**Background**

Packing halls that ship boxed household appliances stack their cartons by hand. An operator who runs its own lines, and pays for its own repairs, wants a four-axis palletizing robot arm on a pedestal, complete with a carton gripper. The maker is a robot builder with its own machining and assembly shop.

**Goals**

- Carry 120 kg at the tool flange, gripper included, at a reach of 3.2 m.
- Lift closed, flat-topped cartons of up to 80 kg. The heaviest measure at least 900 x 400 mm on top, and are set down tight against their neighbours.
- Keep the load level in every pose, also with the power off.
- Joint speeds: waist 100°/s, shoulder 85°/s, elbow 90°/s, tool 170°/s.
- Swing through at least 300°. Turn the load at least 170° either way with the gripper on.
- At 2.2 m from the waist axis, bring the gripping face from 0.3 m to 2.0 m above the floor.
- Return to a taught point within ±0.5 mm.
- Let a fitter change any motor without opening its joint.
- A run into an end stop at full speed may cost a cheap part, never a main structural part.

**Constraints**

- 300 machines a year, at a middle price.
- Feet within 1,000 x 1,000 mm; at most 2,000 kg installed, for the usual site crane.
- Tool face to ISO 9409-1-125-6-M10, because operators own other tools.
- 400 V three-phase supply. The controller stands in a separate cabinet and connects by plugs.
- Dry indoor hall with carton dust.
- The volume does not repay permanent moulds for large pieces, and the shop has no station for deburring by hand.

# The design

**What the load asks of the arm**

The wrist carries 120 kg at 3.2 m. I take 440 mm from the waist axis to the shoulder, a lower arm of 1,260, a forearm of 1,300, and 260 from the wrist pivot to the tool axis. With the elbow opened to its limit of 158°, shoulder and wrist are 2,513 apart, so the reach is 440 + 2,513 + 260 = 3,213 mm.

The shoulder sits 1,410 above the floor, on a pedestal of 700. At 2.2 m out, the gripping face at 0.3 m asks the lower arm to lean 70°, and at 2.0 m it asks 11°. Both lie well inside a range of -42° to +85°.

**Keeping the carton level**

A fifth motor at the wrist could hold the load level. It would have to carry about 420 N m standing still, from load and wrist 260 mm ahead of the pivot. The tool axis's reducer is rated at 412 N m, so the unit would be a size larger, out at the forearm's tip, and it would need another servo drive. I choose two parallelograms. A rear link follows the lower arm, a triangular plate turns freely at the elbow, and a front link follows the forearm. They are heavier, but they stay level without power.

The front parallelogram must never fold flat. Its crank is 435 long, and with the forearm 20° up it is still 14.2° from dead centre. The front link then carries 420 / (0.435 x sin 14.2°) = 3.9 kN. I limit the forearm there, and back the controller with a steel dog that meets a buffer on the triangular plate at 20.5°.

That stop sets the plate's thickness. The elbow's peak of 9.3 kN m, with the arm leaning right back, acts on the rear link at a lever of 211 mm: 44 kN. The link lies 147 mm beside the plate's middle, so it bends the plate with 6.5 kN m. I make the plate 38 thick in ductile iron.

**Where the drives sit**

The elbow motor could stand at the shoulder and work through a push rod. On a 400 mm crank, the peak of 9.3 kN m would put 23 kN into that rod and two more pivots. Motor and reducer on the elbow weigh 72 kg, which costs the shoulder 0.9 kN m at full lean. I accept that and save the rod.

The shoulder then sees about 8.3 kN m at full lean, against a reducer rated at 4.9. Three nested springs in a can behind the shoulder take the difference. They pull with 10.6 kN when the arm is upright and 24 kN at 85°, where the lever is 218 mm: 5.2 kN m. The outer and inner springs then reach about 740 MPa in shear, so all three are preset. Their fatigue life is still to be worked out, as the stress swings up from about 350 MPa with the arm upright. A gas spring would be smaller, but the operator would have to watch its pressure. The reducer holds 3.7 kN m at worst, near 50° of lean.

| Axis | Ratio | Speed at 3,000 rpm | Rated torque | Set by |
|---|---|---|---|---|
| Waist | 152 | 119°/s | 4,200 N m | motor |
| Shoulder | 193 | 93°/s | 4,900 N m | reducer |
| Elbow | 185 | 97°/s | 3,700 N m | reducer |
| Tool | 105 | 171°/s | 410 N m | reducer |

The three main axes share one 5.5 kW motor, so the operator stocks one spare. The elbow needs about 2.5 kN m to hold its load; 120 kg at 1.3 m makes 1.53 of it. Turning a 1 x 0.6 m carton of 80 kg with the gripper, about 13 kg m², up to speed in 0.3 s takes 130 N m. All reducers are bought cycloidal units, whose own bearings carry the joints.

The waist is hollow, because the vacuum hose and the arm's leads rise through it. Its motor therefore stands 215 mm off the axis and drives through spur gears. Their 0.15 mm of backlash comes before a 37:1 reducer, and is worth under 0.1 mm at full reach.

**Holding a carton that has no free sides**

Clamps need gaps between cartons, and single suction cups need a pattern for each size. I use four bars with foam pads, 860 x 620 over all, with 80 cells. The heaviest carton covers at least two bars: 40 cells x 21.4 cm² x 25 kPa = 2.1 kN, against a weight of 785 N. Each cell breathes through a 2 mm hole, so 40 open cells leak only about 60 m³/h. A side-channel blower beside the pedestal supplies the vacuum.

**Making 300 a year**

Sand casting suits the large pieces: patterns are cheap enough, and cores give hollow arms and drive housings. It asks for 1.2° of draft and 3 mm of stock on machined faces. The base is cast iron. The turntable, shoulder parts, lower arm and links are ductile iron, which is tougher. Forearm and wrist are A356-T6; in iron they would weigh about 2.6 times as much, far out on the arm.

The pedestal is welded from sawn tube and laser-cut plate. Pins, caps and sleeves are turned. The bars come from an extrusion, whose die is repaid by 1,200 lengths a year. The cable tube's liner is the one piece worth an injection mould. Machined edges are broken on the mill, and small laser-cut pieces are tumbled. The blanks of the connector hood and the junction box are too long to tumble, and sawn ends and casting flash would need a file. Suppliers therefore deliver blanks and sawn lengths deburred and castings fettled.

The links' pivots use pairs of taper roller bearings behind a lip seal and a capped end, against carton dust.

**Leads, assembly and repair**

Three latched plugs at the base's rear take the controller's cables. Four buttons beside them release the brakes by hand, through a board in the same hood. Torsion cable rises through the waist, and a conduit follows the arms. The hose has a swivel under the pedestal's top and follows the two links.

Once the pedestal is anchored, the waist is lowered onto the base, and the two go onto the pedestal together. Then come the shoulder drive, the lower arm with its balancer, the forearm, plate, wrist, links and gripper. A jack screw in the balancer's can holds the rod out while its pins go in. Each motor comes off with its input gear on it. Its brake leaves with it, so the arm must be propped first. Struts to lock shoulder and elbow are to come with the machine, but aren't in the model yet.

**Check against the brief**

The model that follows still lacks the changes below, and they hold up its release.

- Reach: met, 3,213 mm. Height of the gripping face: met.
- Payload: not shown. By estimate the gripper takes about 40 kg and leaves exactly 80 for the carton, so it must be weighed, and its solid cross beams hollowed if it is heavier. Tight setting: met beside cartons no taller, as nothing hangs below the pads. These overhang a 400 mm carton by 110 mm a side, so taller neighbours must be set down later.
- Level load: met with the power on, missed with it off. The linkage still keeps the gripper level then, but the blower stops and the carton drops. A backup supply must run blower and arm until the carton is set down, and an interlocked fence keep people out.
- Speeds: within the gearing's limits, the tool axis by only 1°/s. Torque at full speed is to be tested: lifting 3.7 kN m at 85°/s takes 5.5 kW at the joint, so with losses the shoulder's motor briefly works above its rating. The shoulder can speed up or brake for only part of a cycle before its reducer reaches its rating; the controller's thermal model keeps it within that. 100°/s is missed with the heaviest carton at full reach: at a friction of 0.5, its outward 0.78 kN asks for 1.57 + 0.785 = 2.35 kN, and the pads hold 2.1. For twofold safety the controller must stay under 40°/s there, and speed up and brake gently; will the operator accept that? The shoulder's 85°/s falls short of twofold too, at 0.88 + 0.785 = 1.67 kN with the arm stretched level, and so does the elbow's 90°/s, at 0.51 + 0.785 = 1.30 kN with the forearm level. Each needs a limit of its own.
- Swing: met, 340°. Tool: met, ±190°, limited by the hose.
- Repeatability: to be tested.
- Motor change: the joints stay closed, but the arm can't be propped safely yet. The struts, and their seats on the arms, are still to be drawn.
- End stops: missed. The waist's soft steel dog, 42 mm across, should absorb 4.1 kJ as it bends through 40°. That counts on about 480 MPa once the steel has work-hardened; at the 335 MPa that S355 guarantees above 40 mm it is only about 2.9 kJ. The motor's brake adds about 0.7, against 4.3 kJ from the loaded arm. A dog of 48 mm would take 4.3 kJ at 335 MPa, but push (48/42)³ = 1.5 times as hard, and 42 mm is too much already. At 480 MPa it bends under 100 kN, which brakes the arm with 100 x 0.322 = 32 kN m, and the cheek's screws hold only 16 by friction: the joint would slip and spoil its dowel holes. The waist needs an absorber that stays under 16 kN m. For 4.3 kJ it must give way over 4.3/16 = 0.27 rad, or 15°, and the swing has 20° to spare at each end. Shoulder and elbow miss the target too: one buffer takes 250 J, or 30°/s at the shoulder, so the controller has to brake first. Both, and the forearm's stop on the triangular plate, need absorbers that crush before a casting yields, the shoulder's for 250 x (85/30)² = 2,000 J plus the work of the sinking arm's weight. The tool axis has no end stop, and an overrun there would tear at the hose. A trailing stop must catch it first.
- Feet: met, 902 mm square; the blower stands outside them. Mass: met on estimate, 1,550 to 1,700 kg.
- Tool face, supply and plugs: met, with six M10 on a 125 mm circle, 400 V and three plugs. Dust: the taper roller pivots are sealed and the balancer's rod has a wiper, but its trunnion bushes still need seals; the protection class of motors and switches must still be set. Price: not shown, and has to be costed.
- No deburring by hand: met, with long blanks, sawn lengths and castings bought free of burrs.

Two weak spots remain, besides the springs' fatigue life. Under the elbow's peak the triangular plate may bend by about 10 mm, and the stress in plate and rear link comes close to yield; the iron's grade must be set, and this needs a load test, with both pieces thickened if they fail it. The forearm's lower limit, 115° down, rests on the controller alone, and the forearm meets the wrist motor less than 3° further on; an absorbing stop has to be worked out for that gap.

design.py (build123d, millimetres) builds the pieces and their assembly, and ends with product, the parts list, where each made piece names the folder of its shop programs. Its other words: bodies: what moves as one, the first standing still; joins: how the copies of a body hold; joints: a tree, each at 0 in the pose drawn; stops: copies that meet at the end of a range; loops: pins that close a linkage; couples: gears, screws, belts and cables; springs: their two ends; cables: drawn only; order: each copy with the way it comes from, and how far; show: about six seconds of the product at work; stands: false if it is held, hung or bolted down; mounted: what a wall, door or bench holds; carries: the load of its use; yearly: how many are made in a year; spec: the ratings, loads, sizes and flows of such a product; drives: what moves each axis; tools: tool points with their payload; unit: two parts of one bought reducer or screw. Part 1 of 5:

FILE: design.py
"""Four-axis palletizing robot, 120 kg and 3.2 m, on a pedestal, with a foam vacuum gripper."""
import math
from collections import defaultdict, namedtuple
from functools import cache

from build123d import *


# ---------------------------------------------------------------- kinds of feature

UP, DOWN = (0, 0, 1), (0, 0, -1)
EAST, WEST, NORTH, SOUTH = (1, 0, 0), (-1, 0, 0), (0, 1, 0), (0, -1, 0)
ON = (Align.CENTER, Align.CENTER, Align.MIN)
DRAFT = 1.2  # degrees, on sand castings
STOCK, REAM_STOCK, GRIND_STOCK = 3, 0.3, 0.2  # machining allowances
PIN_PLAY, SPIGOT_PLAY, PILOT_PLAY = 0.06, 0.12, 0.2  # off the shaft: of pins, of caps and plates, of bought drives
PIN_PRESS = 0.06  # on the shaft, where a pivot pin sits in its lug
DOWEL, DRIVE_DOWEL, WRIST_DOWEL = (12, 30), (10, 24), (8, 20)
DIAMOND_LAND = 2  # a diamond pin clocks a piece on two such lands, and leaves its distance from the dowel or pilot free
DIAMOND_PRESS, DIAMOND_LEAD = 0.02, 1  # on its shank, which is ground to p6; the chamfer at its ends
DIAMONDS = {(d, long): (d, long + 2) for d, long in (DOWEL, DRIVE_DOWEL)}  # for a dowel's holes; they fill both, so that the floors keep them in place
EDGE_BREAK, CHAMFER_OFF = 0.5, 0.8  # on cut edges that a hand meets
ZERO_D, ZERO_DEEP = 6, 8  # each axis is mastered by a gauge in two reamed holes, one in each of its links
SHEET_T, SEAM = 2, 0.2  # of box and hood; the gap in their corner seams
TOOLING_D = 9  # holes by which a casting is screwed to the machine's table
PITCH = {3: 0.5, 4: 0.7, 5: 0.8, 6: 1, 8: 1.25, 10: 1.5, 12: 1.75, 16: 2, 20: 2.5}
TAP_DRILL = {3: 2.5, 4: 3.3, 5: 4.2, 6: 5, 8: 6.8, 10: 8.5, 12: 10.2, 16: 14, 20: 17.5}
CLEAR = {3: 3.4, 4: 4.5, 5: 5.5, 6: 6.6, 8: 9, 10: 11, 12: 13.5, 16: 17.5, 20: 22}
HEAD = {3: 5.5, 4: 7, 5: 8.5, 6: 10, 8: 13, 10: 16, 12: 18, 16: 24, 20: 30}

# Drilled holes: mouths, direction, drill, depth of the full diameter; tap and its depth; reamed to d.
Drilled = namedtuple("Drilled", "at along d depth tap thread pitch reamed", defaults=(0, 0, 0, False))
# Round faces, counterbores and seats: cored is the opening that is there before, lead the chamfer at the mouth.
Bored = namedtuple("Bored", "at along d depth cored fit lead", defaults=(0, False, 0))
# A flat face: all between two opposite corners is cut away, toward along.
Faced = namedtuple("Faced", "low high along")
# A milled slot with round ends: the middles of its two ends, at its mouth.
Slot = namedtuple("Slot", "at along wide depth")
# A broken edge round a machined face, or round an opening in it; the path lies in x and y, or in z and x on a face across y.
Rim = namedtuple("Rim", "path level along opening", defaults=(False,))
# A panel of folded sheet, and a flap on the bend line a to b of its parent; the flap lies to the left.
Panel = namedtuple("Panel", "shape holes flaps", defaults=((), ()))
Flap = namedtuple("Flap", "a b angle panel")


def tapped(at, along, size, thread, through=False, pitch=0):
    step = pitch or PITCH[size]
    return Drilled(at, along, size - pitch if pitch else TAP_DRILL[size], thread + 3 * step, size, thread + (2 * step if through else 0), step)


def dowel_holes(at, along, dowel):
    return Drilled(at, along, dowel[0], dowel[1] / 2 + 1, reamed=True)


def zero_hole(r, angle, z):
    return Drilled([(*polar(r, angle), z)], (*polar(-1, angle), 0), ZERO_D, ZERO_DEEP, reamed=True)


def plug_hole(at, along, deep):
    """For a screw plug M20 x 1.5."""
    return tapped([at], along, 20, 13, pitch=1.5)._replace(depth=deep)


def polar(r, angle, centre=(0, 0)):
    return centre[0] + r * math.cos(math.radians(angle)), centre[1] + r * math.sin(math.radians(angle))


def circle_of(pcd, count, start=0, centre=(0, 0)):
    return [polar(pcd / 2, start + 360 * k / count, centre) for k in range(count)]


def level(points, z):
    return [(x, y, z) for x, y in points]


def corners(x, y, centre=(0, 0)):
    return [(centre[0] + i * x, centre[1] + j * y) for i, j in ((1, -1), (1, 1), (-1, 1), (-1, -1))]


def rounded(x0, x1, y0, y1, r):
    """The path of a rectangle with round corners."""
    return [(x1 - r, y0 + r, r), (x1 - r, y1 - r, r), (x0 + r, y1 - r, r), (x0 + r, y0 + r, r)]


def arcs(path, inset=0.0):
    """An outline runs anticlockwise round circles (x, y, r), hollow where r is negative, on their common tangents.
    A bare radius between two circles is a blend that touches both. Gives start, middle, end and radius of each arc."""
    circles = []
    for k, item in enumerate(path):
        if not isinstance(item, tuple):
            a, b = path[k - 1], path[(k + 1) % len(path)]
            da, db, span = abs(a[2] - item), abs(b[2] - item), math.dist(a[:2], b[:2])
            turn = math.copysign(math.acos((da * da + span * span - db * db) / (2 * da * span)), item)
            item = (*polar(da, math.degrees(math.atan2(b[1] - a[1], b[0] - a[0]) + turn), a), item)
        circles.append(item)
    headings = []
    for a, b in zip(circles, circles[1:] + circles[:1]):
        sine = (a[2] - b[2]) / math.dist(a[:2], b[:2])
        headings.append(math.atan2(b[1] - a[1], b[0] - a[0]) + math.asin(sine if abs(sine) < 1 - 1e-9 else round(sine)))
    found = []
    for (x, y, r), first, last in zip(circles, headings[-1:] + headings, headings):
        sweep = (last - first) % math.tau if r >= 0 else -((first - last) % math.tau)
        found.append((*[(x + (r - inset) * math.sin(t), y - (r - inset) * math.cos(t)) for t in (first, first + sweep / 2, first + sweep)], r - inset))
    return found


def outline(path, z=0.0, inset=0.0):
    if len(path) == 1:
        return Wire([Edge.make_circle(path[0][2] - inset, Plane((*path[0][:2], z)))])
    parts, edges = arcs(path, inset), []
    for (start, middle, end, r), after in zip(parts, parts[1:] + parts[:1]):
        if r:
            edges.append(Edge.make_three_point_arc(*level((start, middle, end), z)))
        if math.dist(end, after[0]) > 1e-4:
            edges.append(Edge.make_line((*end, z), (*after[0], z)))
    return Wire(edges)


def drafted(path, z0, z1, widest, low=0, high=0, draft=DRAFT):
    """A cast body or pocket from z0 to z1, which leans in from the level widest; low and high round its two ends."""
    levels = [z0, widest, z1] if z0 < widest < z1 else [z0, z1]
    solid = Solid.make_loft([outline(path, z, abs(z - widest) * math.tan(math.radians(draft))) for z in levels], ruled=True)
    for radius, z in ((low, z0), (high, z1)):
        if radius:
            solid = solid.fillet(radius, [e for e in solid.edges() if abs(e.center().Z - z) < 1e-4])
    return solid


def prism(path, z0, z1):
    return Solid.extrude(Face(outline(path, z0)), (0, 0, z1 - z0))


def block(low, high):
    return Solid.make_box(*(abs(b - a) for a, b in zip(low, high)), Plane(tuple(map(min, low, high))))


def rod(d, start, end):
    way = Vector(end) - Vector(start)
    return Solid.make_cylinder(d / 2, way.length, Plane(start, z_dir=way))


def spun(profile):
    """A body of revolution about z, from points (r, z)."""
    return Solid.revolve(Face(Wire.make_polygon([(r, 0, z) for r, z in profile])), 360, Axis.Z)


def ring_profile(bore, outside, z0, z1, edge=0.0):
    a, b = bore / 2, outside / 2
    if not edge:
        return [(a, z0), (b, z0), (b, z1), (a, z1)]
    return [(a + edge, z0), (b - edge, z0), (b, z0 + edge), (b, z1 - edge), (b - edge, z1), (a + edge, z1), (a, z1 - edge), (a, z0 + edge)]


def cast_rim(path, z, along, widest, draft=DRAFT):
    """Where a drafted body is faced at z."""
    return Rim([(x, y, r - abs(z - widest) * math.tan(math.radians(draft))) for x, y, r in path], z, along)


def boss_rims(at, r, low, high, widest):
    return [cast_rim([(*at, r)], z, along, widest) for z, along in ((low, UP), (high, DOWN))]


def rim_plane(rim):
    return Plane.ZX if rim.along[1] else Plane.XY


def rim_cutter(rim):
    way, side = sum(rim.along), -1 if rim.opening else 1
    z0, z1, inside, outside = rim.level - way * EDGE_BREAK, rim.level + way * (EDGE_BREAK + CHAMFER_OFF), 2 * side * EDGE_BREAK, -side * CHAMFER_OFF
    if len(rim.path) == 1:
        x, y, r = rim.path[0]
        return Pos(x, y) * spun([(r - inside, z0), (r - outside, z0), (r - outside, z1)])
    slope, wall = (Solid.make_loft([outline(rim.path, z0, a), outline(rim.path, z1, b)], ruled=True) for a, b in ((inside, outside), (2 * outside, 2 * outside)))
    return slope - wall if rim.opening else wall - slope


def cutters(feature):
    """The solids that a machined feature takes away."""
    if isinstance(feature, Rim):
        return [rim_plane(feature) * rim_cutter(feature)]
    if isinstance(feature, Faced):
        return [block(feature.low, feature.high)]
    if isinstance(feature, Slot):
        start, end = map(Vector, feature.at)
        return [Plane(start, x_dir=end - start, z_dir=feature.along) * prism([(x, 0, feature.wide / 2) for x in (0, (end - start).length)], 0, feature.depth)]
    r = feature.d / 2
    if isinstance(feature, Bored):
        mouth = [(r + feature.lead, 0), (r, feature.lead)] if feature.lead else [(r, 0)]
        profile = [(0, 0), *mouth, (r, feature.depth), (0, feature.depth)]
    else:
        major = [(feature.tap / 2, -1), (feature.tap / 2, feature.thread), (r, feature.thread)] if feature.tap else [(r, -1)]
        if feature.reamed:
            r -= REAM_STOCK / 2
            major += [(feature.d / 2, feature.depth - 0.5), (r, feature.depth - 0.5)]
        profile = [(0, -1), *major, (r, feature.depth), (0, feature.depth + 0.6 * r)]
    tool = spun(profile)
    return [tool.moved(Plane(at, z_dir=feature.along).location) for at in feature.at]


def machine(features):
    """Cuts the features from the part that is being built."""
    for feature in features:
        add(cutters(feature), mode=Mode.SUBTRACT)


def outer_edges(part, *levels):
    """The outer edges of a part's flat faces at these levels."""
    return [edge for face in part.faces().filter_by(Plane.XY) if any(abs(face.center().Z - z) < 1e-4 for z in levels) for edge in face.outer_wire().edges()]


def opening(hole):
    """A hole in sheet: (x, y, d) is round, (x, y, width, height) has round corners."""
    x, y, *size = hole
    return [(x, y, size[0] / 2)] if len(size) == 1 else rounded(x - size[0] / 2, x + size[0] / 2, y - size[1] / 2, y + size[1] / 2, min(size) / 8)


def folded(panel, t, place=Location()):
    """The flats and bends of a sheet piece; the inside radius is one thickness."""
    flat = Face(Wire.make_polygon(level(panel.shape, 0)), [outline(opening(h)) for h in panel.holes])
    solids = [Solid.extrude(flat, (0, 0, t)).moved(place)]
    for a, b, angle, child in panel.flaps:
        line = place * Location((*a, 0), math.degrees(math.atan2(b[1] - a[1], b[0] - a[0])))
        centre, long = (2 * t if angle > 0 else -t), math.dist(a, b)
        edge = Face(Wire.make_polygon([(0, 0, 0), (long, 0, 0), (long, 0, t), (0, 0, t)]))
        solids.append(Solid.revolve(edge, abs(angle), Axis((0, 0, centre), EAST if angle > 0 else WEST)).moved(line))
        solids += folded(child, t, line * Pos(0, 0, centre) * Rot(angle, 0, 0) * Pos(0, 0, -centre))
    return solids


def strip(long, wide, holes=()):
    return Panel([(0, 0), (long, 0), (long, wide), (0, wide)], holes)


def tray_wall(span, first, last, holes=(), flange=(), angle=90):
    """A wall of these heights at its two ends; its holes are placed from its middle. It reaches past its bend, to meet its neighbours."""
    start, end = -SHEET_T, span - 2 * SEAM + SHEET_T
    flaps = [Flap((start, first), (end, last), angle, strip(math.hypot(end - start, last - first), *flange))] if flange else []
    return Panel([(start, 0), (end, 0), (end, last), (start, first)], [((start + end) / 2 + u, *more) for u, *more in holes], flaps)


def tray(x, y, walls, holes=()):
    """A floor of x by y between the bends, with walls toward -y, +y, +x and -x. The corners are welded shut."""
    a, b, s = x / 2, y / 2, SEAM
    lines = [((a - s, -b), (s - a, -b)), ((s - a, b), (a - s, b)), ((a, b - s), (a, s - b)), ((-a, s - b), (-a, b - s))]
    return Panel(corners(a, b), holes, [Flap(*line, 90, wall) for line, wall in zip(lines, walls)])


def gear_teeth(module, teeth, backlash, z0, z1):
    """A spur gear with involute flanks of 20 degrees; a tooth points along +x."""
    pitch_r = module * teeth / 2
    base_r, tip_r, root_r = pitch_r * math.cos(math.radians(20)), pitch_r + module, pitch_r - 1.25 * module
    roll = lambda r: math.tan(a := math.acos(min(base_r / r, 1))) - a
    half = lambda r: math.degrees((math.pi * module - backlash) / 4 / pitch_r + roll(pitch_r) - roll(r))
    edges = []
    for k in range(teeth):
        at = 360 * k / teeth
        flank = lambda side, turn=at: [(*polar(r, turn + side * half(r)), z0) for r in (root_r, pitch_r, tip_r)]
        rising, falling = flank(-1), flank(1)[::-1]
        edges += [Edge.make_three_point_arc(*rising), Edge.make_line(rising[2], falling[0]),
                  Edge.make_three_point_arc(*falling), Edge.make_line(falling[2], flank(-1, at + 360 / teeth)[0])]
    return Solid.extrude(Face(Wire(edges)), (0, 0, z1 - z0))


# ---------------------------------------------------------------- axes and pose
# Pieces of the arm are drawn in side view: x along the link, y across it, z toward the motors' side.

PEDESTAL_H = 700
WAIST_Z = 995  # the turntable's underside
SHOULDER = (440, 1410)
LOWER_ARM, FOREARM = 1260, 1300
WRIST_REACH, FLANGE_DROP = 260, 176
REAR_PIVOT = (-562, 309)  # of the first parallelogram, from the shoulder and from the elbow
FRONT_PIVOT = (360, 245)  # of the second, from the elbow and from the wrist pivot
TRUNNION = (-712, -25)  # from the shoulder
EAR_R, EAR_ANGLE = 224, 92  # the balancer's pin on the lower arm: in line with shoulder and trunnions when the arm stands upright
EAR = polar(EAR_R, EAR_ANGLE)
WAIST_TURN, LOWER_LEAN, FORE_DROP = 3, 36, 35
J1_RANGE, J2_RANGE, J3_RANGE, J4_RANGE = (-170, 170), (-42, 85), (22, 158), (-360, 360)  # J3: the angle between the arms
FORE_RANGE = (-115, 20)  # of the forearm over the level, whatever J2 and J3 are: clear of the second parallelogram's dead centres
PAYLOAD_KG, GRIPPER_KG = 120, 40
ELBOW = polar(LOWER_ARM, 90 - LOWER_LEAN, SHOULDER)
WRIST = polar(FOREARM, -FORE_DROP, ELBOW)

# ---------------------------------------------------------------- bought drives

Motor = namedtuple("Motor", "square pcd bolt spigot shaft shaft_long key end_bolt flange stator brake encoder")
MAIN_MOTOR = Motor(180, 200, 12, 114.3, 35, 79, (10, 8, 50), 10, 20, 250, 315, 350)
WRIST_MOTOR = Motor(130, 145, 8, 110, 22, 57, (6, 6, 36), 6, 12, 120, 158, 181)
END_BOLT_IN = 16  # how far an end bolt enters its motor shaft

Reducer = namedtuple("Reducer", "outside body long flange case_bolts bolt output out_bolts out_bolt motor_at motor socket gear_at ratio dowel out_dowel")
SHOULDER_BOLTS = [polar(r, sector + a) for sector in (0, 120, 240) for r, a in ((105, -39), (105, -13), (105, 13), (105, 39), (75, -28), (75, 0), (75, 28))]
J2_REDUCER = Reducer(325, 284, 125, (20, 48), circle_of(305, 16, 11.25), 12, 250, SHOULDER_BOLTS, 16, 166, MAIN_MOTOR, 54, 23, 192.75, DRIVE_DOWEL, polar(100, 60))
J3_REDUCER = Reducer(295, 254, 118, (20, 48), circle_of(275, 16, 11.25), 12, 225, circle_of(190, 12, 15), 16, 166, MAIN_MOTOR, 54, 23, 185, DRIVE_DOWEL, (-95, 0))
J4_REDUCER = Reducer(159, 130, 68, (34, 48), circle_of(145, 8, 22.5), 8, 104, circle_of(62, 9, 20), 10, 128, WRIST_MOTOR, 36, 17, 105, WRIST_DOWEL, (44, 0))  # its nine screws hold 1.6 kN m, its dowel 1.0 more
PILOT_DEEP = 15
CORD, GROOVE_DEEP, GROOVE_WIDE = 3, 2.5, 4  # the reducers' O-rings are squeezed by a sixth
PILOT_RING_AT, OUTPUT_RING, TUBE_RING = 5, 37, 129  # from a case's seat; bores of the rings in the carriers' faces
OUTPUT_Z = -26  # the output faces of the shoulder and elbow reducers
MOTOR_Z = OUTPUT_Z + J2_REDUCER.motor_at
CASE_SEAT_Z = OUTPUT_Z + J2_REDUCER.flange[1]
SKIRT_Z, CAVITY_Z = -14, 104  # rim and floor of the hubs that hold them

# Hollow waist reducer, from the face of its case that carries the turntable
J1_OUTSIDE, J1_BODY, J1_PILOT, J1_CARRIER, J1_LONG, J1_FLANGE, J1_RATIO = 520, 450, 440, 390, 165, 40, 37.34
J1_CASE_BOLTS, J1_CARRIER_BOLTS = circle_of(480, 12, 15), circle_of(330, 12, 15)
J1_CASE_DOWEL, J1_CARRIER_DOWEL, J1_DRAIN = (240, 0), (0, 165), (128, 0)
J1_SLEEVE_D, J1_SLEEVE_BORE, J1_SLEEVE_PILOT = 176, 126, 136
MODULE, PINION_TEETH, WHEEL_TEETH, BACKLASH = 2.5, 34, 138, 0.15
J1_MOTOR_AT = (0, -MODULE * (PINION_TEETH + WHEEL_TEETH) / 2)
WHEEL_Z, WHEEL_T = 30, 25
WHEEL_BOLTS, WHEEL_WINDOWS, WHEEL_WINDOW_D = circle_of(156, 8), circle_of(250, 6), 56
TUBE_D, TUBE_BORE, TUBE_LONG, TUBE_LAND = 120, 108, 262, 30  # the seal runs on the hardened land at its top
TUBE_FLANGE_D, TUBE_FLANGE_T, TUBE_SCREWS = 172, 8 - GRIND_STOCK, circle_of(150, 4, 45)

# ---------------------------------------------------------------- passive pivots
# z = 0 is the eye's face toward its lug

# The bearing table's abutment sizes: backing is the bore behind a cup (Da), cage the bore and depth of the room before it (Db, Cb).
Pivot = namedtuple("Pivot", "name bore outside width cone cup apex angle seal shoulder sleeve nut washer tab pitch cap_d cap_pcd backing cage")
LINK_PIVOT = Pivot("30208", 40, 80, 19.75, 18, 16, -131, 13.86, (50, 72, 8), 14, 8, (58, 9), 1.25, 6, 1.5, 110, 95, 70, (74, 4))
WRIST_PIVOT = LINK_PIVOT._replace(shoulder=28, sleeve=68)
PLATE_PIVOT = Pivot("30212", 60, 110, 23.75, 22, 19, -170.2, 14.93, (80, 100, 10), 16, 14, (80, 11), 1.5, 8, 2, 150, 132, 97, (103, 4.5))
LUG_T, LUG_GAP, LUG_BORE = 56, 3, 50
PIN_HEAD_D, PIN_HEAD_T, PIN_PCD = 80, 10, 65
PIN_FILLET = 1.5  # at the wrist pin's shoulder: the largest that the cone of a 30208 clears
CAP_SPIGOT, CAP_T, CAP_RECESS = 12, 13, 8.5
CAP_GAP = 0.6  # under a cap's flange, so that its spigot clamps the cups
SMALL_CBORE = (10, 5.5)  # for the M5 screws of caps and pin heads
TAB_DEEP, TAB_SLOT_DEEP = 2.5, 3.5  # under the crest of the thread: DIN 5406


def eye_long(p):
    return p.shoulder + 2 * p.cup + p.sleeve + CAP_SPIGOT


def cone_backs(p):
    return p.shoulder + p.cup - p.width, p.shoulder + p.cup + p.sleeve + p.width


def pin_end(p):
    return cone_backs(p)[1] + p.washer + p.nut[1] + 2


def journal(p):
    """A pin's profile from its seal land to its threaded end."""
    first, second = cone_backs(p)
    land, r, end = (p.seal[0] - PIN_PLAY) / 2, p.bore / 2, pin_end(p)
    root = r - 0.75 * p.pitch
    return [(land, first - 2.5), (land - 1, first), (r, first), (r, second - 3), (root, second - 3), (root, second + 1),
            (r, second + 1), (r, end - 1.5), (r - 1.5, end), (0, end)]


def pin_head(z):
    """A pin's head, which bears at z."""
    r = PIN_HEAD_D / 2
    return [(0, z - PIN_HEAD_T), (r - 1, z - PIN_HEAD_T), (r, z - PIN_HEAD_T + 1), (r, z)]


def pin_profile(p):
    seat = (LUG_BORE + PIN_PRESS) / 2
    return [*pin_head(-LUG_GAP - LUG_T), (seat, -LUG_GAP - LUG_T), (seat, -LUG_GAP - 2), (journal(p)[0][0], -LUG_GAP), *journal(p)]


def sunk_screws(points, z, along, through):
    return [Bored(level(points, z), along, *SMALL_CBORE), Drilled(level(points, z), along, CLEAR[5], through + 1)]


def tab_slot(p):
    """The keyway for the square tab of a DIN 5406 washer."""
    return Slot([(p.bore / 2, 0, z) for z in (pin_end(p) + p.tab, cone_backs(p)[1])], WEST, p.tab + 1, TAB_SLOT_DEEP)


def sleeve_profile(p):
    return ring_profile(p.backing, p.outside - 0.1, 0, p.sleeve, 0.5)


def cap_profile(p):
    """z = 0 lies on the eye."""
    spigot, rim, inside = (p.outside - SPIGOT_PLAY) / 2, p.cap_d / 2, p.cage[0] / 2
    groove = p.outside / 2 - 1.6
    return [(0, CAP_RECESS), (inside, CAP_RECESS), (inside, -CAP_SPIGOT), (spigot - 0.5, -CAP_SPIGOT), (spigot, 0.5 - CAP_SPIGOT),
            (spigot, -7.4), (groove, -7.4), (groove, -4.6), (spigot, -4.6), (spigot, CAP_GAP), (rim - EDGE_BREAK, CAP_GAP), (rim, CAP_GAP + EDGE_BREAK),
            (rim, CAP_T - 1.5), (rim - 1.5, CAP_T), (0, CAP_T)]


def eye_cuts(p, at, z, way):
    """Faces, seats and cap screws of an eye at (x, y), whose inner face lies at z and whose cap lies toward way, 1 or -1."""
    outer, inward, cored = z + way * eye_long(p), (0, 0, -way), p.seal[1] - 8
    return [Bored([(*at, outer + way * STOCK)], inward, p.cap_d + 24, STOCK, cored),
            Bored([(*at, outer)], inward, p.outside, eye_long(p) - p.shoulder, cored, True, 1),
            Bored([(*at, z + way * p.shoulder)], inward, *p.cage, cored),
            Bored([(*at, z - way * STOCK)], (0, 0, way), p.cap_d + 24, STOCK, cored),
            Bored([(*at, z)], (0, 0, way), p.seal[1], p.shoulder + 1, cored, True, 0.5),
            tapped(level(circle_of(p.cap_pcd, 4, 45, at), outer), inward, 5, 12)]


def lug_cuts(at, z, way, bore=LUG_BORE, thick=LUG_T, face=104, head=104):
    """Faces, bore and screws of a lug whose pin head bears at z, and whose pin points toward way."""
    inward, cored = (0, 0, way), bore - 10
    return [Bored([(*at, z - way * STOCK)], inward, head, STOCK, cored),
            Bored([(*at, z)], inward, bore, thick + STOCK + 1, cored, True, 1),
            Bored([(*at, z + way * (thick + STOCK))], (0, 0, -way), face, STOCK, cored),
            tapped(level(circle_of(PIN_PCD, 4, 45, at), z), inward, 5, 14)]


def case_dowel(reducer):
    """On the circle of the case's screws, between two of them."""
    return math.hypot(*reducer.case_bolts[0]), 0


def drive_hub_cuts(reducer, ring_d):
    """The seats of a reducer's case and of its motor in a hub."""
    motor, cavity = reducer.motor, reducer.body - 6
    return [Bored([(0, 0, SKIRT_Z - STOCK)], UP, reducer.outside + 50, STOCK, reducer.outside + 8),
            Bored([(0, 0, CASE_SEAT_Z - STOCK)], UP, reducer.outside + 4, STOCK, cavity),
            Bored([(0, 0, CASE_SEAT_Z)], UP, reducer.body, PILOT_DEEP + 1, cavity, True, 1),
            tapped(level(reducer.case_bolts, CASE_SEAT_Z), UP, reducer.bolt, 35),
            dowel_holes([(*case_dowel(reducer), CASE_SEAT_Z)], UP, reducer.dowel),
            Bored([(0, 0, MOTOR_Z + STOCK)], DOWN, ring_d - 14, STOCK, MOTOR_HOLE),
            Bored([(0, 0, MOTOR_Z)], DOWN, motor.spigot, 6, MOTOR_HOLE, True, 1),
            tapped(level(circle_of(motor.pcd, 4, 45), MOTOR_Z), DOWN, motor.bolt, 24)]


def drive_hub_room(reducer):
    """The cored room for a reducer, with the way for its input gear."""
    skirt, cavity = reducer.outside / 2 + 4, reducer.body / 2 - 3
    return spun([(0, SKIRT_Z - 10), (skirt, SKIRT_Z - 10), (skirt, CASE_SEAT_Z - STOCK), (cavity, CASE_SEAT_Z - STOCK), (cavity, CAVITY_Z - 4),
                 (cavity - 4, CAVITY_Z), (MOTOR_HOLE / 2, CAVITY_Z), (MOTOR_HOLE / 2, MOTOR_Z + 10), (0, MOTOR_Z + 10)])


def grease_port(r, angle, z, deep):
    """For a nipple. A reducer's lies on its motor's side and its plug on the output side, so that new grease drives the old right through."""
    return tapped([(*polar(r, angle), z)], (*polar(-1, angle), 0), 10, 10, pitch=1)._replace(depth=deep)


def from_seat(seat, u, v):
    """A point u along a buffer's seat and v in front of it."""
    (x, y, _), way = seat
    return x + u * way[1] + v * way[0], y - u * way[0] + v * way[1]


def lug_path(seat, half, thick):
    """A cast lug behind a buffer, with stock on its seat."""
    return [(*from_seat(seat, u, v), 6) for u, v in ((half - 6, -thick), (half - 6, STOCK - 6), (6 - half, STOCK - 6), (6 - half, -thick))]


def buffer_holes(seat):
    return tapped([(*from_seat(seat, u, 0), seat[0][2]) for u in BUFFER_SCREWS], tuple(-v for v in seat[1]), 6, 16)


# The loaded arm rests on a buffer with 8 MPa. One takes 250 J: the shoulder at 30 degrees a second, the elbow at 55.
BUFFER, BUFFER_PLATE, BUFFER_SCREWS, BUFFER_GAP = (56, 30, 40), 6, (-16, 16), 0.5  # long, wide, high; degrees past the range
MOTOR_HOLE = 76
PIN_SCREWS = circle_of(PIN_PCD, 4, 45)
PIN_CUTS = sunk_screws(PIN_SCREWS, -LUG_GAP - LUG_T - PIN_HEAD_T, UP, PIN_HEAD_T)


def cap_cuts(p):
    return sunk_screws(circle_of(p.cap_pcd, 4, 45), CAP_T, DOWN, CAP_T)


def turned(profile, features=()):
    with BuildPart() as piece:
        with BuildSketch(Plane.XZ):
            Polygon(*profile, align=None)
        revolve(axis=Axis.Z)
        machine(features)
    return piece.part


def make_link_pin():
    return turned(pin_profile(LINK_PIVOT), [*PIN_CUTS, tab_slot(LINK_PIVOT)])


def make_wrist_pin():
    shoulder = cone_backs(WRIST_PIVOT)[0]
    with BuildPart() as pin:
        add(turned(pin_profile(WRIST_PIVOT)))
        fillet(pin.edges().filter_by_position(Axis.Z, shoulder - 0.1, shoulder + 0.1).filter_by(GeomType.CIRCLE).sort_by(SortBy.RADIUS)[0], PIN_FILLET)
        machine([*PIN_CUTS, tab_slot(WRIST_PIVOT)])
    return pin.part


def make_link_sleeve():
    return turned(sleeve_profile(LINK_PIVOT))


def make_wrist_sleeve():
    return turned(sleeve_profile(WRIST_PIVOT))


def make_plate_sleeve():
    return turned(sleeve_profile(PLATE_PIVOT))


def make_link_cap():
    return turned(cap_profile(LINK_PIVOT), cap_cuts(LINK_PIVOT))


def make_plate_cap():
    return turned(cap_profile(PLATE_PIVOT), cap_cuts(PLATE_PIVOT))


# ---------------------------------------------------------------- pedestal

PEDESTAL_W, TOP_T, TOP_HOLE, TOP_CORNER = 800, 25, 420, 12
TOP_WEB, SWIVEL_HOLE, SWIVEL_SCREWS = 130, 78, circle_of(96, 4, 45)  # a web across the hole carries the hose's swivel
LEG_W, LEG_WALL, FOOT_T = 140, 6, 20
LEG_AT = (PEDESTAL_W - LEG_W) / 2 - 4
LEG_LONG, SPAN = PEDESTAL_H - TOP_T - FOOT_T, 2 * LEG_AT - LEG_W
BEAM, RAIL, RAIL_Z = (80, 110, 6), (80, 80, 4), 75  # width, height, wall
BEAM_AT = LEG_AT + LEG_W / 2 - 52
BASE_BOLTS, BASE_DOWELS = corners(255, 345) + corners(345, 255), corners(335, 335)[::2]
FOOT_PATH = [(-85, -85, 5), (125, -85, 5), (125, 70, 5), (70, 125, 5), (-85, 125, 5)]  # from the leg's middle; +x and +y lie outward
ANCHORS = [(100, -45), (-45, 100)]
GUSSET_PATH, GUSSET_T, GUSSET_AT = [(0, 0, 0), (55, 0, 0), (55, 15, 0), (12, 130, 0), (0, 130, 0)], 10, 20
BOX_SIZE, BOX_FLANGE = (400, 300, 160), 20
BOX_X, BOX_BACK = BOX_SIZE[0] / 2 - SPAN / 2, -272  # it lies against the beam and the rear leg
BOX_SCREWS, BOX_SCREW_Y = (-130, 130), -BEAM_AT
BOX_GLAND_D, COVER_LIP, COVER_PLAY, COVER_SCREWS = 25.5, 22, 2, corners(186, 85)
BOX_GASKET, BOX_GASKET_GAP = (3, 24, 12), 2  # thick, wide at the sides, and at top and bottom
SWITCH_AT, SWITCH_HOLE = (150, -12), 22.5
BOX_Z = PEDESTAL_H - TOP_T - BEAM[1] - BOX_SIZE[1] / 2
BOX_SIDE_SCREW, BOX_HOLE = (-BOX_SIZE[0] / 2 + SHEET_T, FOOT_T + LEG_LONG / 2 - BOX_Z, BOX_BACK + LEG_AT), 7
CLINCH_HOLE, EARTH_HOLE = 5.4, 6  # for self-clinching M4 nuts and M6 earth studs
BOX_EARTH, COVER_EARTH = (40, -90), (150, 60)

TOP_CUTS = [tapped(level(BASE_BOLTS, TOP_T), DOWN, 20, TOP_T, True), dowel_holes(level(BASE_DOWELS, TOP_T), DOWN, DOWEL), tapped(level(SWIVEL_SCREWS, 0), UP, 6, 15)]
BEAM_CUTS = [tapped([(BOX_X + x, 0, -BEAM[1] / 2) for x in BOX_SCREWS], UP, 6, BEAM[2], True)]
VENT = [Drilled([(0, 0, -RAIL[1] / 2)], UP, 6, RAIL[2] + 1)]
LEG_CUTS = [tapped([(-LEG_W / 2, 0, LEG_LONG / 2)], EAST, 6, LEG_WALL, True)]  # vents the leg for welding, and takes the box


def top_openings():
    x = TOP_WEB / 2 + TOP_CORNER
    y = math.sqrt((TOP_HOLE / 2 - TOP_CORNER) ** 2 - x * x)
    return [[(0, 0, SWIVEL_HOLE / 2)], *[[(side * x, -side * y, TOP_CORNER), (0, 0, TOP_HOLE / 2), (side * x, side * y, TOP_CORNER)] for side in (1, -1)]]


def make_pedestal_top():
    with BuildPart() as top:
        with BuildSketch():
            RectangleRounded(PEDESTAL_W, PEDESTAL_W, TOP_CORNER)
            add([Face(outline(path)) for path in top_openings()], mode=Mode.SUBTRACT)
        extrude(amount=TOP_T)
        chamfer(top.edges().filter_by(Plane.XY), EDGE_BREAK)
        machine(TOP_CUTS)
    return top.part


def box_tube(plane, w, h, wall, long, features):
    with BuildPart() as tube:
        with BuildSketch(plane):
            RectangleRounded(w, h, 2 * wall)
            RectangleRounded(w - 2 * wall, h - 2 * wall, wall, mode=Mode.SUBTRACT)
        extrude(amount=long)
        machine(features)
    return tube.part


def make_pedestal_leg():
    return box_tube(Plane.XY, LEG_W, LEG_W, LEG_WALL, LEG_LONG, LEG_CUTS)


def make_pedestal_beam():
    return box_tube(Plane.YZ.offset(-SPAN / 2), *BEAM, SPAN, BEAM_CUTS)


def make_pedestal_rail():
    return box_tube(Plane.YZ.offset(-SPAN / 2), *RAIL, SPAN, VENT)


def make_foot_plate():
    with BuildPart() as foot:
        extrude(Face(outline(FOOT_PATH)), FOOT_T, UP)
        with Locations(*level(ANCHORS, FOOT_T)):
            Hole(CLEAR[20] / 2)
    return foot.part


def make_gusset():
    with BuildPart() as gusset:
        extrude(Face(outline(GUSSET_PATH)), GUSSET_T, UP)
    return gusset.part


def box_sheet():
    """z = 0 is the box's back, y is up."""
    x, y, deep = BOX_SIZE[0] - 4 * SHEET_T, BOX_SIZE[1] - 4 * SHEET_T, BOX_SIZE[2] - 2 * SHEET_T
    v = BOX_BACK - BOX_SCREW_Y - 2 * SHEET_T
    end = lambda d: tray_wall(x, deep, deep, [(at, v, d) for at in BOX_SCREWS])
    side = tray_wall(y, deep - 2 * SHEET_T, deep - 2 * SHEET_T, flange=[BOX_FLANGE])
    return tray(x, y, [end(BOX_GLAND_D), end(BOX_HOLE), side, side], [(*BOX_EARTH, EARTH_HOLE)])


def cover_sheet():
    """z = 0 is the cover's front, y is down."""
    x, y = (size + 2 * (COVER_PLAY - SHEET_T) for size in BOX_SIZE[:2])
    holes = [(SWITCH_AT[0], -SWITCH_AT[1], SWITCH_HOLE), (*COVER_EARTH, EARTH_HOLE), *[(*at, CLEAR[4]) for at in COVER_SCREWS]]
    return tray(x, y, [tray_wall(span, COVER_LIP, COVER_LIP) for span in (x, x, y, y)], holes)


BOX_CUTS = [Drilled(level(COVER_SCREWS, BOX_SIZE[2]), DOWN, CLINCH_HOLE, SHEET_T + 1), Drilled([(-BOX_SIZE[0] / 2, *BOX_SIDE_SCREW[1:])], EAST, BOX_HOLE, SHEET_T + 1)]
BOX_GASKET_PATH = rounded(-BOX_SIZE[0] / 2, BOX_SIZE[0] / 2, -BOX_SIZE[1] / 2, BOX_SIZE[1] / 2, 2)
BOX_GASKET_HOLES = [rounded(BOX_GASKET[1] - BOX_SIZE[0] / 2, BOX_SIZE[0] / 2 - BOX_GASKET[1], BOX_GASKET[2] - BOX_SIZE[1] / 2, BOX_SIZE[1] / 2 - BOX_GASKET[2], 6),
                    *[opening((*at, CLEAR[4])) for at in COVER_SCREWS]]


def cut_out(path, holes, t):
    with BuildPart() as sheet:
        extrude(Face(outline(path), [outline(hole) for hole in holes]), t, UP)
    return sheet.part


def make_box_gasket():
    return cut_out(BOX_GASKET_PATH, BOX_GASKET_HOLES, BOX_GASKET[0])


def sheet_piece(panel, features=()):
    with BuildPart() as sheet:
        add(folded(panel, SHEET_T))
        machine(features)
    return sheet.part


def make_junction_box():
    return sheet_piece(box_sheet(), BOX_CUTS)


def make_box_cover():
    return sheet_piece(cover_sheet())


# ---------------------------------------------------------------- base

BASE_H, BASE_WALL, BASE_FOOT_W, BASE_FOOT_T, BASE_RELIEF = 288, 16, 760, 40, (360, 10)
NECK_R, NECK_BORE_R, CONE_TOP = 280, 266, 220
CONE_R = (405, 305)  # on the foot and at CONE_TOP
FLAT_AT = (368, 284)  # the four flats, at the same heights
BASE_SEAT_Z = WAIST_Z - PEDESTAL_H - J1_LONG
FLOOR_Z, FLOOR_T, FLOOR_BOSS, FLOOR_HOLE = BASE_SEAT_Z + 6, 20, (410, 98), 200
WINDOW_ANGLES, WINDOW_W, WINDOW_Z = (-45, 0, 45), 140, (142, 208)
HOOD_PAD_W, HOOD_OPENING = 400, (240, 48, 104)
# The waist's stop is a soft steel dog, to be changed after a crash: it bends under 100 kN, and over 40 degrees takes 4.1 kJ, the brake 0.7 more.
# The loaded arm brings 4.3 kJ at full reach and speed. But 100 kN here is twice what the cheek's screws hold, so an absorber must still take the dog's place.
STOP_R, DOG_D, DOG_Z, DOG_BOSS_R, DOG_BOSS_Z = 322, 42, (-65, 100), 44, 25  # heights on the turntable
POST_W, POST_OUT, POST_TOP, PLINTH_Z = 60, 26, 260, (212, 226)
POST_ROOT_R, POST_SPREAD = DOG_D / 2, 35  # the post's root is blended, and runs out into the neck with its plinth, so many degrees each way
POST_ENDS = [polar(NECK_R - 8, 180 + side * POST_SPREAD) for side in (1, -1)]
BASE_DRAINS, BASE_HOLDERS, BASE_EARTH = circle_of(470, 4), [(-188, -25), (-188, 25)], (-170, 90, FLOOR_BOSS[1])
BASE_BOLT_SEAT = BASE_FOOT_T - 8
FLAT_LEAN = math.degrees(math.atan2(FLAT_AT[0] - FLAT_AT[1], CONE_TOP - BASE_FOOT_T))
HOOD_W, HOOD_Z, HOOD_BACK, HOOD_FLANGE = 340, (48, 206), -475, 24
HOOD_SCREW_Z = (80, 170)
HOOD_GASKET_T, HOOD_GASKET_GAP, HOOD_GASKET_Z = 6, 4, (42, 207)  # it shuts the hood off from the base, and grips the leads
LEAD_WAYS, LEAD_WAY_Z = [(20 * k - 100, d) for k, d in enumerate((14, 14, 14, 10, 7, 7, 7, 7, 6, 4))], 84


def between(ends, z):
    """A size of the base's cone at the height z."""
    return ends[0] + (ends[1] - ends[0]) * (z - BASE_FOOT_T) / (CONE_TOP - BASE_FOOT_T)


PAD_NORMAL = (-math.cos(math.radians(FLAT_LEAN)), 0, math.sin(math.radians(FLAT_LEAN)))
PAD_INWARD = tuple(-v for v in PAD_NORMAL)
HOOD_SCREWS = [(-between(FLAT_AT, z), side * (HOOD_W / 2 + 16), z) for z in HOOD_SCREW_Z for side in (1, -1)]
BASE_PILOTS = [Drilled(level(BASE_DRAINS, FLOOR_Z), DOWN, TOOLING_D, FLOOR_T + 1)]
BASE_CUTS = [*[Faced((x - 112, y - 112, -STOCK - 1), (x + 112, y + 112, 0), UP) for x, y in corners(280, 280)],
             Bored(level(J1_CARRIER_BOLTS, FLOOR_BOSS[1]), UP, 28, 2),
             Bored([(0, 0, FLOOR_Z)], DOWN, J1_CARRIER, FLOOR_Z - BASE_SEAT_Z, FLOOR_HOLE, True, 1),
             Bored(level(BASE_BOLTS, BASE_FOOT_T), DOWN, 34, BASE_FOOT_T - BASE_BOLT_SEAT),
             Drilled(level(J1_CARRIER_BOLTS, BASE_SEAT_Z), DOWN, CLEAR[16], 34),
             Drilled(level(BASE_BOLTS, BASE_BOLT_SEAT), DOWN, CLEAR[20], BASE_BOLT_SEAT + 1),
             tapped(level(BASE_HOLDERS, FLOOR_BOSS[1]), UP, 10, 14),
             tapped([BASE_EARTH], UP, 6, 14),
             dowel_holes(level(BASE_DOWELS, 0), UP, DOWEL),
             dowel_holes([(*J1_CARRIER_DOWEL, BASE_SEAT_Z)], DOWN, DRIVE_DOWEL),
             plug_hole((*J1_DRAIN, FLOOR_BOSS[1]), UP, BASE_SEAT_Z - FLOOR_BOSS[1] + 1),
             zero_hole(NECK_R, 90, BASE_H - 18),
             tapped(HOOD_SCREWS, PAD_INWARD, 6, 12)]


def base_form(inset, z0):
    """The cone with its four flats and the pad for the hood, from z0 up."""
    square = lambda z: Wire.make_polygon(level(corners(*[between(FLAT_AT, z) - inset] * 2), z))
    pyramid = Solid.make_loft([square(z0), square(CONE_TOP + 20)], ruled=True)
    cone = spun([(0, z0), (between(CONE_R, z0) - inset, z0), (CONE_R[1] - inset, CONE_TOP - inset / 2), (NECK_R - 20 - inset, CONE_TOP + 18 - inset / 2), (0, CONE_TOP + 18 - inset / 2)])
    side = HOOD_PAD_W / 2 - inset
    pad = drafted(rounded(-BASE_FOOT_W, -100, -side - 4, side + 4, 10), z0, CONE_TOP - 6 - inset, z0)
    return (cone + pad) & pyramid


@cache
def base_room():
    """What the core leaves free: the rooms under and over the floor, the windows and the way to the hood."""
    with BuildPart() as room:
        add(base_form(BASE_WALL + 2, 10))
        add(rod(2 * NECK_BORE_R, (0, 0, FLOOR_Z + 20), (0, 0, BASE_H + 5)))
        extrude(Face(outline(rounded(-335, 335, -335, 335, 230), 10)), 20, DOWN)
        for angle in WINDOW_ANGLES:
            with BuildSketch(Plane.YZ.rotated((0, 0, angle)).offset(230)):
                with Locations((0, sum(WINDOW_Z) / 2)):
                    RectangleRounded(WINDOW_W, WINDOW_Z[1] - WINDOW_Z[0], 10)
            extrude(amount=140)
        with BuildSketch(Plane.YZ.offset(-280)):
            with Locations((0, sum(HOOD_OPENING[1:]) / 2)):
                RectangleRounded(HOOD_OPENING[0], HOOD_OPENING[2] - HOOD_OPENING[1], 12)
        extrude(amount=-95)
        boss, bottom = FLOOR_BOSS[0] / 2, FLOOR_BOSS[1]
        add(spun([(FLOOR_HOLE / 2, bottom), (boss, bottom), (boss + 18, FLOOR_Z - FLOOR_T), (480, FLOOR_Z - FLOOR_T), (480, FLOOR_Z), (FLOOR_HOLE / 2, FLOOR_Z)]), mode=Mode.SUBTRACT)
        for angle in (45, 135, 225, 315):  # ribs from the floor to the feet
            with BuildSketch(Plane.XZ.rotated((0, 0, angle))):
                Polygon((boss - 15, bottom + 2), (370, 15), (420, 15), (420, FLOOR_Z - 5), (boss - 15, FLOOR_Z - 5), align=None)
            extrude(amount=8, both=True, mode=Mode.SUBTRACT)
    return room.part


@cache
def base_reliefs():
    wide, high = BASE_RELIEF
    return block((-400, -wide / 2, -10), (400, wide / 2, high)) + block((-wide / 2, -400, -10), (wide / 2, 400, high))


@cache
def base_outside():
    with BuildPart() as base:
        add(drafted(rounded(-BASE_FOOT_W / 2, BASE_FOOT_W / 2, -BASE_FOOT_W / 2, BASE_FOOT_W / 2, 30), -STOCK, BASE_FOOT_T, -STOCK, high=3))
        add(base_form(0, BASE_FOOT_T - 1))
        add(drafted([(0, 0, NECK_R + 1)], CONE_TOP - 15, BASE_H, CONE_TOP - 15))
        tip, ends = -STOP_R - POST_OUT, [(*at, 6) for at in POST_ENDS]
        root = lambda side: (6 - STOP_R, side * (POST_W / 2 + POST_ROOT_R), -POST_ROOT_R)
        post = [(tip + 6, POST_W / 2 - 6, 6), (tip + 6, 6 - POST_W / 2, 6), root(-1), *ends, root(1)]
        add(drafted(post, PLINTH_Z[1] - 1, POST_TOP, PLINTH_Z[1] - 1, high=3))
        plinth = [(tip + 8, POST_W / 2, 10), (tip + 8, -POST_W / 2, 10), *ends]
        add(drafted(plinth, *PLINTH_Z, PLINTH_Z[0]))
    return base.part


@cache
def base_casting():
    with BuildPart() as base:
        add(base_outside())
        add(base_room(), mode=Mode.SUBTRACT)
        add(base_reliefs(), mode=Mode.SUBTRACT)
    return base.part

def machined(casting, features):
    with BuildPart() as piece:
        add(casting)
        machine(features)
    return piece.part


def make_base():
    return machined(base_casting(), BASE_PILOTS + BASE_CUTS)


# The hood's floor is its rear face: x across, y up, z toward the base.
HOOD_H = HOOD_Z[1] - HOOD_Z[0]
SOCKETS_AT, SOCKET_CUTOUT, SOCKET_SCREWS = [(x, 0) for x in (-134, -70, -6)], (35, 82), corners(16, 51.5)  # size 16 B housings
HOOD_GLAND = (15, 44)  # in its underside, for the lead to the blower
BUTTONS_AT, BUTTON_HOLE = [(x, 52) for x in (46, 76, 106, 136)], 16.2
BRAKE_BOARD, BRAKE_BOARD_AT, BRAKE_BOARD_HOLES = (110, 76), (92, -22), corners(50, 33)
BATTERY_BOARD, BATTERY_BOARD_AT, BATTERY_BOARD_HOLES = (70, 44), (90, 110), corners(30, 17)  # under the hood's top
HOOD_EARTH = (-100, 66)
BUTTON_PLUGS = [(x - BRAKE_BOARD_AT[0], 22) for x, _ in BUTTONS_AT]
SUPPLY_PLUG, BRAKE_PLUG, BATTERY_PLUG = (-34, -22), (10, -22), (-18, -14)
CELL_AT, CELL_PEG_D = (0, 3), 2.7
CELL_PEGS = corners(23.25, 6, CELL_AT)[::2]  # of an AA holder
BOARD_T, BOARD_HOLE, STANDOFF_H, STANDOFF_HOLE = 1.6, 3.2, 10, 4.2


def hood_sheet():
    t = SHEET_T
    x, y = HOOD_W - 4 * t, HOOD_H - 4 * t
    lean = math.radians(FLAT_LEAN)
    reach = lambda z: -between(FLAT_AT, z) - HOOD_BACK - 2 * t - HOOD_GASKET_GAP / math.cos(lean)  # from the floor's bend to the gasket
    ends = (HOOD_Z[0] + t + SEAM, HOOD_Z[1] - t - SEAM)
    low, high = (reach(z) - 2 * t / math.cos(lean) for z in ends)
    slant = (ends[1] - ends[0]) / math.cos(lean)
    screws = [(z - ends[0]) / math.cos(lean) + (2 * t + HOOD_GASKET_GAP) * math.tan(lean) for z in HOOD_SCREW_Z]
    side = lambda first, last, holes: tray_wall(y, first, last, (), [HOOD_FLANGE, [(u, 16 - t, CLEAR[6]) for u in holes]], -90)
    bottom = tray_wall(x, *[reach(HOOD_Z[0])] * 2, [(-HOOD_GLAND[0], HOOD_GLAND[1] - 2 * t, BOX_GLAND_D)])
    top = tray_wall(x, *[reach(HOOD_Z[1] - t)] * 2, [(BATTERY_BOARD_AT[0] + a, BATTERY_BOARD_AT[1] - 2 * t + b, STANDOFF_HOLE) for a, b in BATTERY_BOARD_HOLES])
    holes = [*[(*at, *SOCKET_CUTOUT) for at in SOCKETS_AT], *[(*at, BUTTON_HOLE) for at in BUTTONS_AT], (*HOOD_EARTH, EARTH_HOLE),
             *[(BRAKE_BOARD_AT[0] + a, BRAKE_BOARD_AT[1] + b, STANDOFF_HOLE) for a, b in BRAKE_BOARD_HOLES]]
    return tray(x, y, [bottom, top, side(high, low, [slant - u for u in screws]), side(low, high, screws)], holes)


HOOD_NUTS = [(x + a, y + b) for x, y in SOCKETS_AT for a, b in SOCKET_SCREWS]
HOOD_CUTS = [Drilled(level(HOOD_NUTS, 0), UP, CLINCH_HOLE, SHEET_T + 1)]


def make_connector_hood():
    return sheet_piece(hood_sheet(), HOOD_CUTS)


def up_the_pad(z):
    """The hood's gasket is drawn on the base's pad, from its lower edge."""
    return (z - HOOD_GASKET_Z[0]) / math.cos(math.radians(FLAT_LEAN))


HOOD_GASKET_PATH = rounded(-HOOD_W / 2 - SHEET_T - HOOD_FLANGE, HOOD_W / 2 + SHEET_T + HOOD_FLANGE, 0, up_the_pad(HOOD_GASKET_Z[1]), 4)
HOOD_GASKET_HOLES = [*[opening((y, up_the_pad(z), CLEAR[6])) for _, y, z in HOOD_SCREWS], *[opening((-y, up_the_pad(LEAD_WAY_Z), d)) for y, d in LEAD_WAYS]]


def make_hood_gasket():
    return cut_out(HOOD_GASKET_PATH, HOOD_GASKET_HOLES, HOOD_GASKET_T)


def bare_board(size, *patterns):
    with BuildPart() as board:
        with BuildSketch():
            Rectangle(*size)
            for holes, d in patterns:
                with Locations(*holes):
                    Circle(d / 2, mode=Mode.SUBTRACT)
        extrude(amount=BOARD_T)
    return board.part


def make_brake_board():
    return bare_board(BRAKE_BOARD, (BRAKE_BOARD_HOLES, BOARD_HOLE))


def make_battery_board():
    return bare_board(BATTERY_BOARD, (BATTERY_BOARD_HOLES, BOARD_HOLE), (CELL_PEGS, CELL_PEG_D))


# ---------------------------------------------------------------- turret
# The turntable's z = 0 is its underside.

DISC_R, DISC_T, DRUM_R, DECK_Z, DECK_T, PAD_Z = 293, 32, 242, 114, 24, 117
CHAMBER_R, PINION_ROOM = 214, (98, 20, 112)  # across, from and to
PINION_BEARING, PINION_BEARING_Z, STOOL_CORE = (60, 95, 18), 118, 89  # a 6012 in the stool carries the pinion's tooth force
STOOL_R, STOOL_PLATE, STOOL_Z = 63, 186, (195, 215)
DECK_SEAL = (TUBE_D, 150, 12)
WELL_R, WELL_Z, WELL_T = (96, 138), 86, 18  # hose and leads leave the tube in a well, under the balancer's swing
CHEEK_PAD, FAR_PAD = (142, 398, -156, -14), (-200, 228, 214, 290)  # x0, x1, y0, y1
CORBEL_R = (286, 396)  # under the shoulder's deck: on the disc, and at the top
CORBEL_POCKET, CORBEL_FLOOR = [(212, -122, 10), (270, -122, 10), (284, -38, 10), (264, -38, 10), (240, -96, -14)], 54  # under the cheek's foot
DOG_WEB, DOG_CORE = 36, 34
# Eight M20 hold the cheek with 16 kN m about the vertical
CHEEK_BOLTS, REAR_BOLTS = [(325, -62), (325, -100), (368, -46), (368, -100)], corners(19, 19, (215, -61))  # from below; from the cheek's hollow
REAR_BOSS = (44, 62)  # across, and its underside
CHEEK_DOWELS, FAR_DOWELS = [(165, -100), (368, -73)], [(-150, 235), (170, 235)]
FAR_BOLTS = [(-80, 268), (85, 268)]
CHEEK_BOLT_SEAT = DECK_Z - DECK_T + 2
GREASE_HOLES = [(-150, 90), (-150, -100)]
TABLE_TOOLING, DECK_HOLDERS, DECK_EARTH = [(140, 110), (60, 175)], [(106, -152), (-218, 30)], (-125, -150)
# A liner turns with the deck, keeps hose and leads off the steel tube, and roofs the seal
LINER_D, LINER_WALL, LINER_FOOT, LINER_RIM, LINER_FLANGE, LINER_SCREWS = 105.5, 2.5, -176, 11, (186, 3), circle_of(172, 4)
LINER_ROOF, LINER_SKIRT_R, LINER_FOOT_D = WELL_Z + 9, DECK_SEAL[1] / 2 + 1, 100.5
STOOL_PATH = rounded(-STOOL_PLATE / 2, STOOL_PLATE / 2, J1_MOTOR_AT[1] - STOOL_PLATE / 2, J1_MOTOR_AT[1] + STOOL_PLATE / 2, 14)
DRUM_PATH = [(0, 0, DRUM_R), (*J1_MOTOR_AT, STOOL_R + 5)]
TURNTABLE_PILOTS = [Drilled(level(GREASE_HOLES + TABLE_TOOLING, DECK_Z), DOWN, TOOLING_D, DECK_T + 1)]
TURNTABLE_CUTS = [Bored([(0, 0, -STOCK)], UP, 2 * DISC_R + 4, STOCK, 2 * CHAMBER_R),
                  Bored([(0, 0, 0)], UP, J1_PILOT, 11, 2 * CHAMBER_R, True, 1),
                  Bored(level(CHEEK_BOLTS, DISC_T + 10), UP, 34, CHEEK_BOLT_SEAT - DISC_T - 10),
                  *[Faced((x0 - 2, y0 - 2, PAD_Z), (x1 + 2, y1 + 2, PAD_Z + STOCK + 1), DOWN) for x0, x1, y0, y1 in (CHEEK_PAD, FAR_PAD)],
                  Bored([(*J1_MOTOR_AT, STOOL_Z[1] + STOCK)], DOWN, 256, STOCK, STOOL_CORE),
                  Bored([(*J1_MOTOR_AT, STOOL_Z[1])], DOWN, MAIN_MOTOR.spigot, 6, STOOL_CORE, True, 1),
                  Bored([(*J1_MOTOR_AT, STOOL_Z[1] - 6)], DOWN, PINION_BEARING[1], STOOL_Z[1] - 4 - PINION_ROOM[2], STOOL_CORE, True, 1),
                  Bored([(STOP_R, 0, DOG_BOSS_Z)], UP, DOG_D, DOG_Z[1] - DOG_BOSS_Z, 0, True, 1),
                  Bored([(0, 0, WELL_Z + STOCK)], DOWN, LINER_FLANGE[0] + 4, STOCK, TUBE_D + 8),
                  Bored([(0, 0, WELL_Z)], DOWN, DECK_SEAL[1], DECK_SEAL[2] + 1, TUBE_D + 8, True, 1),
                  tapped(level(J1_CASE_BOLTS, 0), UP, 12, 21),
                  dowel_holes([(*J1_CASE_DOWEL, 0)], UP, DRIVE_DOWEL),
                  zero_hole(DISC_R, 90, DISC_T / 2),
                  Drilled([(STOP_R, 0, DECK_Z)], DOWN, CLEAR[12], DECK_Z - DOG_Z[1] + 1),
                  tapped(level(LINER_SCREWS, WELL_Z), DOWN, 5, 10),
                  tapped([(*DECK_EARTH, DECK_Z)], DOWN, 6, 14),
                  tapped(level(REAR_BOLTS, PAD_Z), DOWN, 20, 34),
                  tapped(level(circle_of(MAIN_MOTOR.pcd, 4, 45, J1_MOTOR_AT), STOOL_Z[1]), DOWN, 12, STOOL_Z[1] - STOOL_Z[0], True),
                  tapped(level(FAR_BOLTS, PAD_Z), DOWN, 20, PAD_Z - DECK_Z + DECK_T, True),
                  tapped(level(GREASE_HOLES + TABLE_TOOLING, DECK_Z), DOWN, 10, 12, pitch=1),
                  tapped(level(DECK_HOLDERS, DECK_Z), DOWN, 10, 14),
                  Drilled(level(CHEEK_BOLTS, PAD_Z), DOWN, CLEAR[20], PAD_Z - CHEEK_BOLT_SEAT + 1),
                  dowel_holes(level(CHEEK_DOWELS + FAR_DOWELS, PAD_Z), DOWN, DOWEL),
                  cast_rim([(0, 0, DISC_R)], 0, UP, -STOCK), cast_rim(STOOL_PATH, STOOL_Z[1], DOWN, STOOL_Z[0]),
                  *[cast_rim(rounded(*pad, 12), PAD_Z, DOWN, DECK_Z - DECK_T) for pad in (CHEEK_PAD, FAR_PAD)]]


@cache
def turntable_room():
    """The gear chamber with the ways for pinion and cable tube, and the dog's hole."""
    top = DECK_Z - DECK_T
    return (spun([(0, -10), (CHAMBER_R, -10), (CHAMBER_R, top - 4), (CHAMBER_R - 4, top), (WELL_R[1] + 6, top), (WELL_R[0] + 6, WELL_Z - WELL_T),
                  (TUBE_D / 2 + 4, WELL_Z - WELL_T), (TUBE_D / 2 + 4, DECK_Z + 5), (0, DECK_Z + 5)])
            + rod(PINION_ROOM[0], *[(*J1_MOTOR_AT, z) for z in PINION_ROOM[1:]]) + rod(STOOL_CORE, (*J1_MOTOR_AT, PINION_ROOM[2] - 1), (*J1_MOTOR_AT, STOOL_Z[1] + 8))
            - [rod(REAR_BOSS[0], (*at, REAR_BOSS[1]), (*at, top + 1)) for at in REAR_BOLTS] + rod(DOG_CORE, (STOP_R, 0, DOG_BOSS_Z - 5), (STOP_R, 0, DOG_Z[1] - STOCK)))


@cache
def turntable_outside():
    under = DECK_Z - DECK_T
    with BuildPart() as table:
        add(drafted([(0, 0, DISC_R)], -STOCK, DISC_T, -STOCK, high=4))
        add(drafted([(STOP_R, 0, DOG_BOSS_R)], DOG_BOSS_Z, DECK_Z, DOG_BOSS_Z))
        add(drafted(rounded(DRUM_R - 14, STOP_R, -DOG_WEB / 2, DOG_WEB / 2, 4), DOG_BOSS_Z + 1, DECK_Z - 2, DOG_BOSS_Z + 1))
        add(drafted(DRUM_PATH, DISC_T - 1, DECK_Z, DISC_T - 1, high=4))
        add(drafted([(*J1_MOTOR_AT, STOOL_R)], DECK_Z - 1, STOOL_Z[0] + 1, DECK_Z - 1))
        add(drafted(STOOL_PATH, STOOL_Z[0], STOOL_Z[1] + STOCK, STOOL_Z[0]))
        for pad in (CHEEK_PAD, FAR_PAD):
            add(drafted(rounded(*pad, 12), under, PAD_Z + STOCK, under))
        add(drafted([(90, -215, 12), (CHEEK_PAD[1] - 16, CHEEK_PAD[2] + 8, 12), (CHEEK_PAD[1] - 16, -40, 12), (90, -40, 12)], under + 1, DECK_Z - 1, under + 1))
        add(drafted([(-170, 130, 12), (180, 130, 12), (FAR_PAD[1] - 18, 226, 12), (FAR_PAD[0] + 18, 226, 12)], under + 1, DECK_Z - 1, under + 1))
        cone = spun([(0, DISC_T - 1), (CORBEL_R[0], DISC_T - 1), (CORBEL_R[1], under + 1), (0, under + 1)])
        add(cone & block((CHEEK_PAD[0], CHEEK_PAD[2] + 4, 0), (CHEEK_PAD[1], CHEEK_PAD[3] - 2, DECK_Z)))
        add(drafted(CORBEL_POCKET, CORBEL_FLOOR, PAD_Z + STOCK + 1, PAD_Z + STOCK + 1, low=5), mode=Mode.SUBTRACT)
        for x in (-130, -40, 40, 130):  # ribs under the far bracket
            with BuildSketch(Plane.YZ.offset(x)):
                Polygon((190, DISC_T - 2), (math.sqrt(DISC_R ** 2 - x * x) - 14, DISC_T - 2), (FAR_PAD[3] - 6, under + 2), (190, under + 2), align=None)
            extrude(amount=7, both=True)
        add(spun([(0, WELL_Z + STOCK), (WELL_R[0], WELL_Z + STOCK), (WELL_R[1] + 1.5, DECK_Z + 1), (0, DECK_Z + 1)]), mode=Mode.SUBTRACT)
    return table.part


@cache
def turntable_casting():
    return turntable_outside() - turntable_room()


def make_turntable():
    return machined(turntable_casting(), TURNTABLE_CUTS + TURNTABLE_PILOTS)
